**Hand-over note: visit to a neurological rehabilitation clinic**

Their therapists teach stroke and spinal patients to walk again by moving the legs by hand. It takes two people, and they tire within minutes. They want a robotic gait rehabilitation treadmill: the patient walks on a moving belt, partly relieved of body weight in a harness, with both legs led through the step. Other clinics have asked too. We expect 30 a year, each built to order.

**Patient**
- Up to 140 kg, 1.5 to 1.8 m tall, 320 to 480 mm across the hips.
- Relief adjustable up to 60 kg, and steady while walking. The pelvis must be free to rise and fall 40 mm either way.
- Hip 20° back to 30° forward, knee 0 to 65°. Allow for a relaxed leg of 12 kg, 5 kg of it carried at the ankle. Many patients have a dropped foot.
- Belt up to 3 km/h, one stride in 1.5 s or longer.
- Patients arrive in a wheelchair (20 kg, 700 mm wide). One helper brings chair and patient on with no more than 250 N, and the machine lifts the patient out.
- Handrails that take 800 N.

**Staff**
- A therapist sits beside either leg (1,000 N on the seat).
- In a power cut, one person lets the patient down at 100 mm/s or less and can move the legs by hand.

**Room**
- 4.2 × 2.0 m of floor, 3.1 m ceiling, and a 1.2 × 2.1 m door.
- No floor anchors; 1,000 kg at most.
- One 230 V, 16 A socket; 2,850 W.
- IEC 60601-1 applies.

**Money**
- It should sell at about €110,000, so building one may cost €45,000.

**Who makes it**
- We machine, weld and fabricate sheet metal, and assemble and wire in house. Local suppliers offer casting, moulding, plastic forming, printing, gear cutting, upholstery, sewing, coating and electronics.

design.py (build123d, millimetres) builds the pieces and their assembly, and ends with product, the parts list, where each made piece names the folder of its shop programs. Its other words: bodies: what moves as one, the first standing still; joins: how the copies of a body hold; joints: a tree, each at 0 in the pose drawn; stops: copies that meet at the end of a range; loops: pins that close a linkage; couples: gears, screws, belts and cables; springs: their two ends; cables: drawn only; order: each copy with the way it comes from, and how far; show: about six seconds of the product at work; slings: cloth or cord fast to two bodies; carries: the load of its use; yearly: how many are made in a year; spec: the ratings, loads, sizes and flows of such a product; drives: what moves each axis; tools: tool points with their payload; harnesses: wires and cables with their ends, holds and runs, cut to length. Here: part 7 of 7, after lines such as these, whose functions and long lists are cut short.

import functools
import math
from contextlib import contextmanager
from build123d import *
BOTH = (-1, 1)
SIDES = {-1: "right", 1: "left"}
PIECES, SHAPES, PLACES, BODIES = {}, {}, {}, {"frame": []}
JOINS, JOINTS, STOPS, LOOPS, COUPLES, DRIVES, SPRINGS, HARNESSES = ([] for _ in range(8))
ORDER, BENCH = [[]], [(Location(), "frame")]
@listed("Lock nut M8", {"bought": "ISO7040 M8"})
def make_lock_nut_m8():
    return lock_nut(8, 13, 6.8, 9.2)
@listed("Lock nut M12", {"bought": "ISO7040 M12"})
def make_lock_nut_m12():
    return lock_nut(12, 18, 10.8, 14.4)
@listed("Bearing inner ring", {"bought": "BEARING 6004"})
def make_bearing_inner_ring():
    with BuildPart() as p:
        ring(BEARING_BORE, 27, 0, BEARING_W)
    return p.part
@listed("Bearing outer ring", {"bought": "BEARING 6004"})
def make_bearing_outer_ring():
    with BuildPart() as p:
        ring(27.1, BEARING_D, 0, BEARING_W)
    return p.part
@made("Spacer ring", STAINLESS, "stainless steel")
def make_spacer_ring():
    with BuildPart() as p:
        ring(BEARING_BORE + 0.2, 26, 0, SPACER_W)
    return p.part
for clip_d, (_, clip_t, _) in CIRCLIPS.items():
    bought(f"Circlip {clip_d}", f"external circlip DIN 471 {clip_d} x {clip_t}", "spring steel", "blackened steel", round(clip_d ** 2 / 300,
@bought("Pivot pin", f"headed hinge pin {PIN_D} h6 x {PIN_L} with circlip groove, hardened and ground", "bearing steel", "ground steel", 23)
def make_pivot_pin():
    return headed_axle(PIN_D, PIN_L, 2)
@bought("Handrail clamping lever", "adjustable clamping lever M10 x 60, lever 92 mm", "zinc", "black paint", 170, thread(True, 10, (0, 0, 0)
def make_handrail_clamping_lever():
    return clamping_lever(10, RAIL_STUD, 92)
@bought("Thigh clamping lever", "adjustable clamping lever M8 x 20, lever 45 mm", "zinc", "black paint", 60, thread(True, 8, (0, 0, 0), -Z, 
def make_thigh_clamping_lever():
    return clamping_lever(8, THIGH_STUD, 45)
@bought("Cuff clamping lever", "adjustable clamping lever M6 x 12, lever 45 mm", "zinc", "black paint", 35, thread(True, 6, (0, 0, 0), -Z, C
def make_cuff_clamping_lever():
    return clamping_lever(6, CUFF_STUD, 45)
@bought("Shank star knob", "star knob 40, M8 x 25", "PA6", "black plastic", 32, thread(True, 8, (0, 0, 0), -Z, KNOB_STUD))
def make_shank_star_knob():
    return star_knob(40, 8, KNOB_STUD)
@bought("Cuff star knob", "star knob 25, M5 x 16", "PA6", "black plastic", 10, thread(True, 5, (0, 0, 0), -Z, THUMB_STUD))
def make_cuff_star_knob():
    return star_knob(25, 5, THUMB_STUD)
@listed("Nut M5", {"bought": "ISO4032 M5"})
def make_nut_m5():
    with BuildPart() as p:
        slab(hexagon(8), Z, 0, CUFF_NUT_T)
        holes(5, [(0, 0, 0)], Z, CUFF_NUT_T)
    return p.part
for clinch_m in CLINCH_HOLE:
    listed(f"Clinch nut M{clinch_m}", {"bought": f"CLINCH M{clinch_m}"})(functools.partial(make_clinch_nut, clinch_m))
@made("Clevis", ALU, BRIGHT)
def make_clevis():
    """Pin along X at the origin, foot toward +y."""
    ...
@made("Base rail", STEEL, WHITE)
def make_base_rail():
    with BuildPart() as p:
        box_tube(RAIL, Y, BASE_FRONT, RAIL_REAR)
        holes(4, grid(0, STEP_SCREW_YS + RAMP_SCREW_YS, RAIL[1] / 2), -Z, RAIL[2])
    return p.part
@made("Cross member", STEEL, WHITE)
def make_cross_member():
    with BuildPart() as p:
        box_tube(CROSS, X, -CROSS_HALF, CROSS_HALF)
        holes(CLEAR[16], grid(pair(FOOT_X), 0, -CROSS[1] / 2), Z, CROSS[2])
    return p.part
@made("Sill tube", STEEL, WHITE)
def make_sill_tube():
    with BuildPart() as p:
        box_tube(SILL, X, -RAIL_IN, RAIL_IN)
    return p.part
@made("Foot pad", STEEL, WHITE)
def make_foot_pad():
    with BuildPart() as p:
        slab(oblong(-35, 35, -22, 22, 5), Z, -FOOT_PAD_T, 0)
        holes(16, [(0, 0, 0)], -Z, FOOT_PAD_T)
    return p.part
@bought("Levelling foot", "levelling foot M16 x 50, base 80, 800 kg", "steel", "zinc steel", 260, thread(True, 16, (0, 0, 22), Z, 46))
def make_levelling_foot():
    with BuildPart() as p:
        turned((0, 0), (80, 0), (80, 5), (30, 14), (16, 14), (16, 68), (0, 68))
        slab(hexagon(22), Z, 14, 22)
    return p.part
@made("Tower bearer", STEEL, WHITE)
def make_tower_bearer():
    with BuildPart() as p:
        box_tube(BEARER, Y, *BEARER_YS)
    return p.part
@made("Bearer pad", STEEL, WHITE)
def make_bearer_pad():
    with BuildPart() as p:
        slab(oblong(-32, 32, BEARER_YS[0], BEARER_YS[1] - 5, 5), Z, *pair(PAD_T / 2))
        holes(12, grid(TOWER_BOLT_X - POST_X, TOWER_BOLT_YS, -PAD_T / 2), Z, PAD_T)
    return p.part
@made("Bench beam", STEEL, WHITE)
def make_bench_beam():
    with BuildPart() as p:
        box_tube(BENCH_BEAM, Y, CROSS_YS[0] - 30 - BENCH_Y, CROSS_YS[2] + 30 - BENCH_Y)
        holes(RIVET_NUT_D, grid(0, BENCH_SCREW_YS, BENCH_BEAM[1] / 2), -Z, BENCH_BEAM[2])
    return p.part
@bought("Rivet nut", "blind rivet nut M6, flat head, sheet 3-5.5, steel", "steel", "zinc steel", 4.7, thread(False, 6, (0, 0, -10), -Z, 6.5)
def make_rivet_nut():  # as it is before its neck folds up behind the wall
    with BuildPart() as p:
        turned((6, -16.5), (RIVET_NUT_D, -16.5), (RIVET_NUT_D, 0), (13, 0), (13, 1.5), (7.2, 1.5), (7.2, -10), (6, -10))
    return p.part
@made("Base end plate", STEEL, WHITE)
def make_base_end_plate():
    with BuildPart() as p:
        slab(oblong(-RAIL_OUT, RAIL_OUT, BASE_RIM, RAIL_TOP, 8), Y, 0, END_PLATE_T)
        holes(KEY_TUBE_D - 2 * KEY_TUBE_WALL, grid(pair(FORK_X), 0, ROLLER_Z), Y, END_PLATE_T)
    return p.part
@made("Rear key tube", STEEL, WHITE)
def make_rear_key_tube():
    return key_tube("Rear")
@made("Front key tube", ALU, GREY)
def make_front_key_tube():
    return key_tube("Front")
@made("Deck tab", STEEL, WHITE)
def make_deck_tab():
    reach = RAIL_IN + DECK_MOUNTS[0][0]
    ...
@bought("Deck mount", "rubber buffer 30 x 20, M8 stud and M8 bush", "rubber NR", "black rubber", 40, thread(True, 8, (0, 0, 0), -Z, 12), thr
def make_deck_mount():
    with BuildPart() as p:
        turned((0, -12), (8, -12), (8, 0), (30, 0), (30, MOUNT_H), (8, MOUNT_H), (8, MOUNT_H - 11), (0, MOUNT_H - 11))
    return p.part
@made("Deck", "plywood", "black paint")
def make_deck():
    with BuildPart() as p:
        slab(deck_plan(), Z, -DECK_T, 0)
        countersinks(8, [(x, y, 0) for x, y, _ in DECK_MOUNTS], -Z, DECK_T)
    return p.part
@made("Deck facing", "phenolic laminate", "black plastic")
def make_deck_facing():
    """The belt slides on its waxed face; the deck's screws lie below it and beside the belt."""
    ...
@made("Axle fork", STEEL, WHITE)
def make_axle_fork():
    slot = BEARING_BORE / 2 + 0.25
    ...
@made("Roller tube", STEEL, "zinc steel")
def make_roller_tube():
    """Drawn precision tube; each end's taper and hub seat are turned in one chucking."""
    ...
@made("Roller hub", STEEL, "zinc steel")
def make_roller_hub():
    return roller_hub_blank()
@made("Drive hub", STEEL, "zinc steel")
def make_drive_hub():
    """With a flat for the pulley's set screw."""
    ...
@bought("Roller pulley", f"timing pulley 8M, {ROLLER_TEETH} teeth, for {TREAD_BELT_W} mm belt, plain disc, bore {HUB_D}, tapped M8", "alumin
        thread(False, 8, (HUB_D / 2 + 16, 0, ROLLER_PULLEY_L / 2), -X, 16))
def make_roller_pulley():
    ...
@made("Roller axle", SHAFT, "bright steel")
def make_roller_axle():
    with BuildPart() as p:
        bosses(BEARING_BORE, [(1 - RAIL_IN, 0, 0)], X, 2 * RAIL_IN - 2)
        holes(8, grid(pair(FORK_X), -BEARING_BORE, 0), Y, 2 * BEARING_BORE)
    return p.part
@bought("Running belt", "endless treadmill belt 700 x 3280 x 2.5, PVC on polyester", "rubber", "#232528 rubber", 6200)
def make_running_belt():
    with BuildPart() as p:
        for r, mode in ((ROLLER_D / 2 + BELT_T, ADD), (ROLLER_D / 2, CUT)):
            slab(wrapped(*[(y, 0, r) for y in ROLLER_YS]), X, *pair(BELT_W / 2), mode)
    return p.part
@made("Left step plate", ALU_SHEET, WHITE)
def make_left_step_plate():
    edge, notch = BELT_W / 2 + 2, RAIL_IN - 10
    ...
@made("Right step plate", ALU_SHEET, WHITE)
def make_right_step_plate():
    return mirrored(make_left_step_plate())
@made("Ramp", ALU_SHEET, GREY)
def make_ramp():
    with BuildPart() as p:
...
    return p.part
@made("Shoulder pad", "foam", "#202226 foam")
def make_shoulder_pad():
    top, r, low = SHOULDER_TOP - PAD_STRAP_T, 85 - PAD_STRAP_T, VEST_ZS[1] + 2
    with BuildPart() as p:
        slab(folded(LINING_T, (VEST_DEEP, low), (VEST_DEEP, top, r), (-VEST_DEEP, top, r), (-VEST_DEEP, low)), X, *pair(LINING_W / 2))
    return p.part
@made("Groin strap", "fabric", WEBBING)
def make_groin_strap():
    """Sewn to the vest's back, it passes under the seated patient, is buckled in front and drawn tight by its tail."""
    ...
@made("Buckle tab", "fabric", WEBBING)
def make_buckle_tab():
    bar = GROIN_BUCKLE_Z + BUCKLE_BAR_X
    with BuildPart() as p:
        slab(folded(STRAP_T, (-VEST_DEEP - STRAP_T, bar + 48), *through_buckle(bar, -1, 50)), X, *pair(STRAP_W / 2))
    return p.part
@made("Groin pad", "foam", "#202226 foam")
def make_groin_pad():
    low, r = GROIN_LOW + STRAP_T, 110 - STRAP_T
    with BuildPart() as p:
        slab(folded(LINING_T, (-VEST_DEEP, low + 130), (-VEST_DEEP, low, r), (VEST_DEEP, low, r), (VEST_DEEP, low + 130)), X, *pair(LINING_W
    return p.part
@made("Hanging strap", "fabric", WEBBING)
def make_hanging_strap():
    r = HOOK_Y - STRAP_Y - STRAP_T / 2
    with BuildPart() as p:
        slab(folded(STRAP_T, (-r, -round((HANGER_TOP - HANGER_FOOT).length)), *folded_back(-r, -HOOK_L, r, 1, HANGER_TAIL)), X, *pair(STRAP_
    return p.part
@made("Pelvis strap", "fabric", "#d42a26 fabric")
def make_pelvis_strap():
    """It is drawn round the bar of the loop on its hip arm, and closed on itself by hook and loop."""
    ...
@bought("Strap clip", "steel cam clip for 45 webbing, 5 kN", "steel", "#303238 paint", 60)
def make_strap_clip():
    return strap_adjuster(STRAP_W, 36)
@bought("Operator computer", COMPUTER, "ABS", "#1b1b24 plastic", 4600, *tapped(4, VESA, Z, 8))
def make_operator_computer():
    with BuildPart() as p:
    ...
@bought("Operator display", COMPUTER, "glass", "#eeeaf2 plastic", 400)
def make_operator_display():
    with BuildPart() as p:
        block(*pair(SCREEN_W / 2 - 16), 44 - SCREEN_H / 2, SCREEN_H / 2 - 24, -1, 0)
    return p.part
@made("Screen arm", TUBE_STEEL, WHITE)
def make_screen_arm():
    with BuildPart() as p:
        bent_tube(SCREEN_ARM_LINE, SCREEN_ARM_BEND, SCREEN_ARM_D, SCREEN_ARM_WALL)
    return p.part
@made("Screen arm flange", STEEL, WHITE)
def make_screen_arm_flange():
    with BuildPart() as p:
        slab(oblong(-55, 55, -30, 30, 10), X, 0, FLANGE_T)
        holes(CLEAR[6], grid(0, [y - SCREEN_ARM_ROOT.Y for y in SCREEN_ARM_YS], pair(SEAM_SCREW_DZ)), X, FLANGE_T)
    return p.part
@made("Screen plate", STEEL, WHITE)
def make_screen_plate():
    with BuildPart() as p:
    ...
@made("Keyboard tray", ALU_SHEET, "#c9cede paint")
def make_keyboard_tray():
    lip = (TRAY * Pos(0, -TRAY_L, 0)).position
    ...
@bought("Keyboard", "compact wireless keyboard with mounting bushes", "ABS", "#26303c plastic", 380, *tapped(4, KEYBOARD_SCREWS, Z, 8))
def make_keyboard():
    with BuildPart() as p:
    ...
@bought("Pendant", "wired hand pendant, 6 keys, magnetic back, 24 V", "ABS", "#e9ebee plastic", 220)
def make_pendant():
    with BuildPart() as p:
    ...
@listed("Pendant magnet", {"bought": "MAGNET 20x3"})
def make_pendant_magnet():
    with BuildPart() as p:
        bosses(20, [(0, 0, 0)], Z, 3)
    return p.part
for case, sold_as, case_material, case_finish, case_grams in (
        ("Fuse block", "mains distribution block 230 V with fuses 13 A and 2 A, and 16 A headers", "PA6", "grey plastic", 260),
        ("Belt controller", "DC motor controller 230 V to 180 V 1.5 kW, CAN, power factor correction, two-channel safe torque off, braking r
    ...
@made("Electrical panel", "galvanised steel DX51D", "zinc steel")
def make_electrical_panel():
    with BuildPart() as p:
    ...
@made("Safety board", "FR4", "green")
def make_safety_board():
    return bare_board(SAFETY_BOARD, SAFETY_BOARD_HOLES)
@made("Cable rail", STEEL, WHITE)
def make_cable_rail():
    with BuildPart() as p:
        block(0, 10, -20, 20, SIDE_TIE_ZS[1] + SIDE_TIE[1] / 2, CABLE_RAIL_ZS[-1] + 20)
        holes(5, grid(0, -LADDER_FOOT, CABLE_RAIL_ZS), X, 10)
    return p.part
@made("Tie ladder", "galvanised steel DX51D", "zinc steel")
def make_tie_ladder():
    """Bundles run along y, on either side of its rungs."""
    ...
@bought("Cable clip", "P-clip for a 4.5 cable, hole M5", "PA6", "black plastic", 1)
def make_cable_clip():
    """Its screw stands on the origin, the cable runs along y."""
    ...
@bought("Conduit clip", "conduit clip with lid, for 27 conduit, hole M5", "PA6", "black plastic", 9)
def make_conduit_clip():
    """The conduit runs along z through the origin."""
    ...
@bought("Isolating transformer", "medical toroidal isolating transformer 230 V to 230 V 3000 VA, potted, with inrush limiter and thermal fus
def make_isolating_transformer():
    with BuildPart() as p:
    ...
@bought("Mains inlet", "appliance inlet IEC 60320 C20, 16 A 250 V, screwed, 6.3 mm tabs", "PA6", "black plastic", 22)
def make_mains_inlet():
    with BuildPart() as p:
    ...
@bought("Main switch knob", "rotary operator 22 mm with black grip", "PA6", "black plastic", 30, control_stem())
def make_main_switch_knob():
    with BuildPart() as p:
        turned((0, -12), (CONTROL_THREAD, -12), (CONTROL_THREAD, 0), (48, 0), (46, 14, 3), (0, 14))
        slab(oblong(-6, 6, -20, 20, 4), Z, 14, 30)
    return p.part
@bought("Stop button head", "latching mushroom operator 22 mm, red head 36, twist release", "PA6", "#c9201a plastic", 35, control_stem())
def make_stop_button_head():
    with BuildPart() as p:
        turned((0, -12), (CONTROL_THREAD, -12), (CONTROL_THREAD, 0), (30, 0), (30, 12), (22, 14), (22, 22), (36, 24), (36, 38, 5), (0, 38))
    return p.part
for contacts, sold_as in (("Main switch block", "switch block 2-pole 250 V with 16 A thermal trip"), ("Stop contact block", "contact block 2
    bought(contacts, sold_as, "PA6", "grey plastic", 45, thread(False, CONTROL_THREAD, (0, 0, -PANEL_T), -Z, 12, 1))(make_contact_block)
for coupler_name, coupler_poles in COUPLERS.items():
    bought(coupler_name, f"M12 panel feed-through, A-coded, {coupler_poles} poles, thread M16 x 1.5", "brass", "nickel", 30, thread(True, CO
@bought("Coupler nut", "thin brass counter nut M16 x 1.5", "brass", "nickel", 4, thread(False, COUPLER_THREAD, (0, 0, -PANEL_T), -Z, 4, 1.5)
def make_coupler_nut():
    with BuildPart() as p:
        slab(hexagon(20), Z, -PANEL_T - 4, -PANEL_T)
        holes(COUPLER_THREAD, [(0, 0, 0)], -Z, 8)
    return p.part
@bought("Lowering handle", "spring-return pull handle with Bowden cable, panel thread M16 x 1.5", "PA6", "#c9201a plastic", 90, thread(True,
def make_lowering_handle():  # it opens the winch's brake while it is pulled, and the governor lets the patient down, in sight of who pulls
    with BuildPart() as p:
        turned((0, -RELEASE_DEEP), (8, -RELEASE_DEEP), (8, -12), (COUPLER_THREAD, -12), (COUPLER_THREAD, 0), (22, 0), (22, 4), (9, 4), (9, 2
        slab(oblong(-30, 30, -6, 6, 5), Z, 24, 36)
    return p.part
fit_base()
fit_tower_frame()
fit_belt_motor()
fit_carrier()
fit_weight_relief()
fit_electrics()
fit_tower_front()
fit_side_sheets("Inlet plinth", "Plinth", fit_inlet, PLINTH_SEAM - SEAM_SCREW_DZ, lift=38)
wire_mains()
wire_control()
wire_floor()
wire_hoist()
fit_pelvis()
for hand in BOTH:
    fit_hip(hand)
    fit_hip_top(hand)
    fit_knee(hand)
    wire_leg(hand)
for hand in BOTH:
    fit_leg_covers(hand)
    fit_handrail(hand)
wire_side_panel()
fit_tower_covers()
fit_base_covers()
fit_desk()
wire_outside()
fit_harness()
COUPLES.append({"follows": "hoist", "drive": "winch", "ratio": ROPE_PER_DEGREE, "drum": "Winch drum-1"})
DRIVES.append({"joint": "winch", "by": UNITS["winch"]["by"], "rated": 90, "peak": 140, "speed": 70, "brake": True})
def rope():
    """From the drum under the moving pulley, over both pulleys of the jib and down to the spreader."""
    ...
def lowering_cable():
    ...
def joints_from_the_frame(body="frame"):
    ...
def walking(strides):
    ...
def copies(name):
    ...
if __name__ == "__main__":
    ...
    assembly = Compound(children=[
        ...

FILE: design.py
        *copies("Cap screw M8x55, nylon patch"),  # Cap screw M8x55, nylon patch
        *copies("Deck mount"),  # Deck mount
        *copies("Deck"),  # Deck
        *copies("Deck facing"),  # Deck facing
        *copies("Countersunk screw M8x35, thread lock"),  # Countersunk screw M8x35, thread lock
        *copies("Running belt"),  # Running belt
        *copies("Right step plate"),  # Right step plate
        *copies("Left step plate"),  # Left step plate
        *copies("Countersunk screw M4x10, thread lock"),  # Countersunk screw M4x10, thread lock
        *copies("Tower foot plate"),  # Tower foot plate
        *copies("Tension lug"),  # Tension lug
        *copies("Front post"),  # Front post
        *copies("Mount seat"),  # Mount seat
        *copies("Rear post"),  # Rear post
        *copies("Guide post"),  # Guide post
        *copies("Rail seat"),  # Rail seat
        *copies("Relief shelf"),  # Relief shelf
        *copies("Drive shelf"),  # Drive shelf
        *copies("Front tie"),  # Front tie
        *copies("Side tie"),  # Side tie
        *copies("Panel bracket"),  # Panel bracket
        *copies("Cable rail"),  # Cable rail
        *copies("Tower roof plate"),  # Tower roof plate
        *copies("Jib tube"),  # Jib tube
        *copies("Jib bridge"),  # Jib bridge
        *copies("Earth stud"),  # Earth stud
        *copies("Earth nut"),  # Earth nut
        *copies("Cap screw M12x25, thread lock"),  # Cap screw M12x25, thread lock
        *copies("Belt motor"),  # Belt motor
        *copies("Belt motor rotor"),  # Belt motor rotor
        *copies("Belt motor pulley"),  # Belt motor pulley
        *copies("Set screw M6x8, thread lock"),  # Set screw M6x8, thread lock
        *copies("Cap screw M8x16, thread lock"),  # Cap screw M8x16, thread lock
        *copies("Hexagon bolt M8x75, nylon patch"),  # Hexagon bolt M8x75, nylon patch
        *copies("Drive belt"),  # Drive belt
        *copies("Clevis"),  # Clevis
        *copies("Cap screw M6x25, thread lock"),  # Cap screw M6x25, thread lock
        *copies("Linear actuator"),  # Linear actuator
        *copies("Linear actuator rod"),  # Linear actuator rod
        *copies("Pivot pin"),  # Pivot pin
        *copies("Circlip 10"),  # Circlip 10
        *copies("Lift rail"),  # Lift rail
        *copies("Cap screw M5x18, thread lock"),  # Cap screw M5x18, thread lock
        *copies("Lift rail block"),  # Lift rail block
        *copies("Lift carriage"),  # Lift carriage
        *copies("Link bracket"),  # Link bracket
        *copies("Cap screw M8x30, thread lock"),  # Cap screw M8x30, thread lock
        *copies("Link cross bar"),  # Link cross bar
        *copies("Parallel link"),  # Parallel link
        *copies("Link bush"),  # Link bush
        *copies("Cap screw M8x35, thread lock"),  # Cap screw M8x35, thread lock
        *copies("Link shaft"),  # Link shaft
        *copies("Set screw M6x12, thread lock"),  # Set screw M6x12, thread lock
        *copies("Gas spring tube"),  # Gas spring tube
        *copies("Gas spring rod"),  # Gas spring rod
        *copies("Spring plate"),  # Spring plate
        *copies("Linear ball bush"),  # Linear ball bush
        *copies("Cap screw M5x20, thread lock"),  # Cap screw M5x20, thread lock
        *copies("Eye bolt"),  # Eye bolt
        *copies("Pulley block"),  # Pulley block
        *copies("Rope pulley"),  # Rope pulley
        *copies("Pulley spacer"),  # Pulley spacer
        *copies("Block axle"),  # Block axle
        *copies("Circlip 20"),  # Circlip 20
        *copies("Stop collar"),  # Stop collar
        *copies("Bumper ring"),  # Bumper ring
        *copies("Guide rod"),  # Guide rod
        *copies("Rod clamp"),  # Rod clamp
        *copies("Cap screw M8x25, thread lock"),  # Cap screw M8x25, thread lock
        *copies("Cap screw M6x20, thread lock"),  # Cap screw M6x20, thread lock
        *copies("Nut housing"),  # Nut housing
        *copies("Nut bearing outer ring"),  # Nut bearing outer ring
        *copies("Nut bearing inner ring"),  # Nut bearing inner ring
        *copies("Short ball screw nut"),  # Short ball screw nut
        *copies("Short ball screw"),  # Short ball screw
        *copies("Nut pulley"),  # Nut pulley
        *copies("Bearing lock nut"),  # Bearing lock nut
        *copies("Guide tube"),  # Guide tube
        *copies("Short drive buffer"),  # Short drive buffer
        *copies("Cap screw M4x20, thread lock"),  # Cap screw M4x20, thread lock
        *copies("Needle bearing"),  # Needle bearing
        *copies("Servo motor"),  # Servo motor
        *copies("Servo rotor"),  # Servo rotor
        *copies("Cap screw M3x10, thread lock"),  # Cap screw M3x10, thread lock
        *copies("Motor pulley 24"),  # Motor pulley 24
        *copies("Set screw M3x5, thread lock"),  # Set screw M3x5, thread lock
        *copies("Timing belt 186"),  # Timing belt 186
        *copies("Load cell"),  # Load cell
        *copies("Rod end"),  # Rod end
        *copies("Relief spring"),  # Relief spring
        *copies("Load pin"),  # Load pin
        *copies("Jib axle"),  # Jib axle
        *copies("Rope keeper"),  # Rope keeper
        *copies("Button screw M5x8, nylon patch"),  # Button screw M5x8, nylon patch
        *copies("Cap screw M5x12, thread lock"),  # Cap screw M5x12, thread lock
        *copies("Winch bracket"),  # Winch bracket
        *copies("Winch gear motor"),  # Winch gear motor
        *copies("Winch output shaft"),  # Winch output shaft
        *copies("Lowering governor"),  # Lowering governor
        *copies("Cap screw M4x12, thread lock"),  # Cap screw M4x12, thread lock
        *copies("Winch drum"),  # Winch drum
        *copies("Drum journal"),  # Drum journal
        *copies("Rope clamp"),  # Rope clamp
        *copies("Drum bracket"),  # Drum bracket
        *copies("Set screw M8x25, thread lock"),  # Set screw M8x25, thread lock
        *copies("Isolating transformer"),  # Isolating transformer
        *copies("Electrical panel"),  # Electrical panel
        *copies("Clinch nut M4"),  # Clinch nut M4
        *copies("Clinch nut M5"),  # Clinch nut M5
        *copies("Fuse block"),  # Fuse block
        *copies("Button screw M4x8, nylon patch"),  # Button screw M4x8, nylon patch
        *copies("Belt controller"),  # Belt controller
        *copies("Contactor"),  # Contactor
        *copies("Motor supply"),  # Motor supply
        *copies("Logic supply"),  # Logic supply
        *copies("Actuator controller"),  # Actuator controller
        *copies("Real-time computer"),  # Real-time computer
        *copies("Logic distributor"),  # Logic distributor
        *copies("Servo drive"),  # Servo drive
        *copies("Standoff M3x8"),  # Standoff M3x8
        *copies("Safety board"),  # Safety board
        *copies("Button screw M3x6, nylon patch"),  # Button screw M3x6, nylon patch
        *copies("Tie ladder"),  # Tie ladder
        *copies("Button screw M5x10, nylon patch"),  # Button screw M5x10, nylon patch
        *copies("Cable clip"),  # Cable clip
        *copies("Front strip"),  # Front strip
        *copies("Toe guard"),  # Toe guard
        *copies("Button screw M5x20, nylon patch"),  # Button screw M5x20, nylon patch
        *copies("Centre panel"),  # Centre panel
        *copies("Conduit clip"),  # Conduit clip
        *copies("Button screw M5x12, nylon patch"),  # Button screw M5x12, nylon patch
        *copies("Lower slot blind"),  # Lower slot blind
        *copies("Upper slot blind"),  # Upper slot blind
        *copies("Right chin bracket"),  # Right chin bracket
        *copies("Chin bracket"),  # Chin bracket
        *copies("Chin cover"),  # Chin cover
        *copies("Chin grommet"),  # Chin grommet
        *copies("Fairlead"),  # Fairlead
        *copies("Countersunk screw M4x16, thread lock"),  # Countersunk screw M4x16, thread lock
        *copies("Standoff M5x80"),  # Standoff M5x80
        *copies("Inlet plinth"),  # Inlet plinth
        *copies("Main switch knob"),  # Main switch knob
        *copies("Main switch block"),  # Main switch block
        *copies("Clinch nut M3"),  # Clinch nut M3
        *copies("Inlet plate"),  # Inlet plate
        *copies("Mains inlet"),  # Mains inlet
        *copies("Button screw M3x8, nylon patch"),  # Button screw M3x8, nylon patch
        *copies("Plinth"),  # Plinth
        *copies("Pelvis beam"),  # Pelvis beam
        *copies("Centre bearing block"),  # Centre bearing block
        *copies("Cap screw M6x35, thread lock"),  # Cap screw M6x35, thread lock
        *copies("Cap screw M6x10, thread lock"),  # Cap screw M6x10, thread lock
        *copies("Width rail"),  # Width rail
        *copies("Cap screw M4x16, thread lock"),  # Cap screw M4x16, thread lock
        *copies("Width rail block"),  # Width rail block
        *copies("Lead screw bush"),  # Lead screw bush
        *copies("Width lead screw"),  # Width lead screw
        *copies("Width nut"),  # Width nut
        *copies("Beam end plate"),  # Beam end plate
        *copies("Handwheel"),  # Handwheel
        *copies("Beam lip"),  # Beam lip
        *copies("Back pad stem"),  # Back pad stem
        *copies("Back pad rod"),  # Back pad rod
        *copies("Key screw"),  # Key screw
        *copies("Back pad clamping lever"),  # Back pad clamping lever
        *copies("Back pad plate"),  # Back pad plate
        *copies("Countersunk screw M8x20, thread lock"),  # Countersunk screw M8x20, thread lock
        *copies("Back pad foam"),  # Back pad foam
        *copies("Back pad cover"),  # Back pad cover
        *copies("Hip lever"),  # Hip lever
        *copies("Inner thigh bar"),  # Inner thigh bar
        *copies("Outer thigh bar"),  # Outer thigh bar
        *copies("Cap screw M6x50, thread lock"),  # Cap screw M6x50, thread lock
        *copies("Thigh head"),  # Thigh head
        *copies("Hip shaft"),  # Hip shaft
        *copies("Spring pin 6x40"),  # Spring pin 6x40
        *copies("Hip nose bar"),  # Hip nose bar
        *copies("Right hip cheek"),  # Right hip cheek
        *copies("Standoff M4x25"),  # Standoff M4x25
        *copies("Standoff M4x12"),  # Standoff M4x12
        *copies("Left hip cheek"),  # Left hip cheek
        *copies("Slide plate"),  # Slide plate
        *copies("Spring pin 5x24"),  # Spring pin 5x24
        *copies("Joint encoder"),  # Joint encoder
        *copies("Joint encoder ring"),  # Joint encoder ring
        *copies("Sensor board"),  # Sensor board
        *copies("Long ball screw nut"),  # Long ball screw nut
        *copies("Long ball screw"),  # Long ball screw
        *copies("Long drive buffer"),  # Long drive buffer
        *copies("Motor pulley 20"),  # Motor pulley 20
        *copies("Timing belt 180"),  # Timing belt 180
        *copies("Belt guard"),  # Belt guard
        *copies("Button screw M4x30, nylon patch"),  # Button screw M4x30, nylon patch
        *copies("Release pin"),  # Release pin
        *copies("Lock nut M8"),  # Lock nut M8
        *copies("Hip top cover"),  # Hip top cover
        *copies("Strap anchor"),  # Strap anchor
        *copies("Button screw M4x12, nylon patch"),  # Button screw M4x12, nylon patch
        *copies("Strap loop"),  # Strap loop
        *copies("Button screw M6x10, nylon patch"),  # Button screw M6x10, nylon patch
        *copies("Hip grommet"),  # Hip grommet
        *copies("Shank"),  # Shank
        *copies("Knee shaft"),  # Knee shaft
        *copies("Shank bar"),  # Shank bar
        *copies("Shank lid"),  # Shank lid
        *copies("Button screw M4x10, nylon patch"),  # Button screw M4x10, nylon patch
        *copies("Cap screw M4x8, thread lock"),  # Cap screw M4x8, thread lock
        *copies("Right thigh cheek"),  # Right thigh cheek
        *copies("Left thigh cheek"),  # Left thigh cheek
        *copies("Thigh plate"),  # Thigh plate
        *copies("Knee buffer"),  # Knee buffer
        *copies("Spring pin 5x16"),  # Spring pin 5x16
        *copies("Countersunk screw M5x20, thread lock"),  # Countersunk screw M5x20, thread lock
        *copies("Shell spine"),  # Shell spine
        *copies("Thigh grommet"),  # Thigh grommet
        *copies("Lifter bow"),  # Lifter bow
        *copies("Shank star knob"),  # Shank star knob
        *copies("Right hip cover"),  # Right hip cover
        *copies("Left hip cover"),  # Left hip cover
        *copies("Hip pad"),  # Hip pad
        *copies("Right thigh shell"),  # Right thigh shell
        *copies("Left thigh shell"),  # Left thigh shell
        *copies("Shell bumper"),  # Shell bumper
        *copies("Thigh clamping lever"),  # Thigh clamping lever
        *copies("Cuff block"),  # Cuff block
        *copies("Cap screw M5x30, thread lock"),  # Cap screw M5x30, thread lock
        *copies("Short cuff rod"),  # Short cuff rod
        *copies("Thigh cuff"),  # Thigh cuff
        *copies("Thigh band"),  # Thigh band
        *copies("Band nut"),  # Band nut
        *copies("Countersunk screw M4x8, nylon patch"),  # Countersunk screw M4x8, nylon patch
        *copies("Thigh tab"),  # Thigh tab
        *copies("Nut M5"),  # Nut M5
        *copies("Cuff star knob"),  # Cuff star knob
        *copies("Cuff clamping lever"),  # Cuff clamping lever
        *copies("Long cuff rod"),  # Long cuff rod
        *copies("Ankle cuff"),  # Ankle cuff
        *copies("Ankle band"),  # Ankle band
        *copies("Ankle tab"),  # Ankle tab
        *copies("Calf cuff"),  # Calf cuff
        *copies("Calf band"),  # Calf band
        *copies("Calf tab"),  # Calf tab
        *copies("Lifter comb"),  # Lifter comb
        *copies("Upper comb"),  # Upper comb
        *copies("Comb nut bar"),  # Comb nut bar
        *copies("Countersunk screw M5x16, nylon patch"),  # Countersunk screw M5x16, nylon patch
        *copies("Lifter spring"),  # Lifter spring
        *copies("Button screw M4x16, nylon patch"),  # Button screw M4x16, nylon patch
        *copies("Sling clip"),  # Sling clip
        *copies("Forefoot sling"),  # Forefoot sling
        *copies("Heel strap"),  # Heel strap
        *copies("Instep strap"),  # Instep strap
        *copies("Handrail mount"),  # Handrail mount
        *copies("Mount bar"),  # Mount bar
        *copies("Right handrail arm"),  # Right handrail arm
        *copies("Clamp back plate"),  # Clamp back plate
        *copies("Handrail gusset"),  # Handrail gusset
        *copies("Clamp web"),  # Clamp web
        *copies("Fixed jaw"),  # Fixed jaw
        *copies("Stop sleeve"),  # Stop sleeve
        *copies("Loose jaw"),  # Loose jaw
        *copies("Right mount cover"),  # Right mount cover
        *copies("Right clamp cover"),  # Right clamp cover
        *copies("Handrail post"),  # Handrail post
        *copies("Grip collar"),  # Grip collar
        *copies("Stop saddle"),  # Stop saddle
        *copies("Saddle strap"),  # Saddle strap
        *copies("Handrail grip"),  # Handrail grip
        *copies("Tube plug"),  # Tube plug
        *copies("Post cap"),  # Post cap
        *copies("Spring pin 8x45"),  # Spring pin 8x45
        *copies("Emergency stop box"),  # Emergency stop box
        *copies("Emergency stop lid"),  # Emergency stop lid
        *copies("Emergency stop mushroom"),  # Emergency stop mushroom
        *copies("Lever thrust collar"),  # Lever thrust collar
        *copies("Handrail clamping lever"),  # Handrail clamping lever
        *copies("Left handrail arm"),  # Left handrail arm
        *copies("Left mount cover"),  # Left mount cover
        *copies("Left clamp cover"),  # Left clamp cover
        *copies("Control side panel"),  # Control side panel
        *copies("Door frame"),  # Door frame
        *copies("Panel hinge leaf"),  # Panel hinge leaf
        *copies("Door hinge leaf"),  # Door hinge leaf
        *copies("Service door"),  # Service door
        *copies("Stop button head"),  # Stop button head
        *copies("Stop contact block"),  # Stop contact block
        *copies("Stop coupler"),  # Stop coupler
        *copies("Coupler nut"),  # Coupler nut
        *copies("Screen coupler"),  # Screen coupler
        *copies("Side panel"),  # Side panel
        *copies("Lowering handle"),  # Lowering handle
        *copies("Neck panel"),  # Neck panel
        *copies("Neck spacer"),  # Neck spacer
        *copies("Button screw M4x20, nylon patch"),  # Button screw M4x20, nylon patch
        *copies("Shoulder cap"),  # Shoulder cap
        *copies("Back panel"),  # Back panel
        *copies("Hood"),  # Hood
        *copies("Right side cover"),  # Right side cover
        *copies("Cover plug"),  # Cover plug
        *copies("Bench board"),  # Bench board
        *copies("Countersunk screw M6x45, nylon patch"),  # Countersunk screw M6x45, nylon patch
        *copies("Bench foam"),  # Bench foam
        *copies("Bench cover"),  # Bench cover
        *copies("Bench piping"),  # Bench piping
        *copies("Left side cover"),  # Left side cover
        *copies("Ramp"),  # Ramp
        *copies("Ramp rib"),  # Ramp rib
        *copies("Front key tube"),  # Front key tube
        *copies("Ramp kerb"),  # Ramp kerb
        *copies("Ramp mat"),  # Ramp mat
        *copies("Screen arm"),  # Screen arm
        *copies("Screen arm flange"),  # Screen arm flange
        *copies("Screen plate"),  # Screen plate
        *copies("Cap screw M6x16, nylon patch"),  # Cap screw M6x16, nylon patch
        *copies("Keyboard tray"),  # Keyboard tray
        *copies("Operator computer"),  # Operator computer
        *copies("Operator display"),  # Operator display
        *copies("Keyboard"),  # Keyboard
        *copies("Pendant"),  # Pendant
        *copies("Pendant magnet"),  # Pendant magnet
        *copies("Spreader"),  # Spreader
        *copies("Spreader rib"),  # Spreader rib
        *copies("Rope eye stud"),  # Rope eye stud
        *copies("Rope eye"),  # Rope eye
        *copies("Lock nut M12"),  # Lock nut M12
        *copies("Snap hook"),  # Snap hook
        *copies("Button screw M8x25, nylon patch"),  # Button screw M8x25, nylon patch
        *copies("Strap clip"),  # Strap clip
        *copies("Hanging strap"),  # Hanging strap
        *copies("Harness vest"),  # Harness vest
        *copies("Buckle"),  # Buckle
        *copies("Harness belt"),  # Harness belt
        *copies("Shoulder strap"),  # Shoulder strap
        *copies("Shoulder pad"),  # Shoulder pad
        *copies("Buckle tab"),  # Buckle tab
        *copies("Groin buckle"),  # Groin buckle
        *copies("Groin strap"),  # Groin strap
        *copies("Groin pad"),  # Groin pad
        *copies("Rope end"),  # Rope end
        *copies("Pelvis strap"),  # Pelvis strap
    ])

product = {
    "name": "Robotic gait rehabilitation treadmill",
    "yearly": 30,
    "pieces": PIECES,
    "bodies": BODIES,
    "joins": JOINS,
    "joints": joints_from_the_frame(),
    "stops": STOPS,
    "loops": LOOPS,
    "couples": COUPLES,
    "springs": SPRINGS,
    "slings": [[f"Pelvis strap-{k + 1}", "hoist", f"{side} hip width"] for k, side in enumerate(SIDES.values())],
    "drives": DRIVES,
    "tools": [{"on": f"Ankle cuff-{k + 1}", "at": (leg_frames(s)[3] * Pos(-s * LEG_INBOARD, CUFF_RADII["Ankle"] + BAND_T, ANKLE_CUFF_Z)).position, "payload_kg": 5} for k, s in enumerate(BOTH)]
    + [{"on": "Spreader-1", "at": [0, ROPE_Y, SPREADER_TOP], "payload_kg": 140}],
    "cables": [*rope(), lowering_cable()],
    "harnesses": HARNESSES,
    "order": ORDER[0],
    "show": [{"move": {"winch": -78, "pelvis lift": 60}, "seconds": 1}, {"move": {"winch": 0, "pelvis lift": 0}, "seconds": 1}, *walking(2)],
    "carries": [{"on": ["Deck facing-1"], "newtons": 1400}, {"on": ["Spreader-1"], "newtons": 1500}, {"on": ["Bench cover-1"], "newtons": 1000}],
    "spec": {"grams": 790000, "volts": 230, "watts": 2850},
}
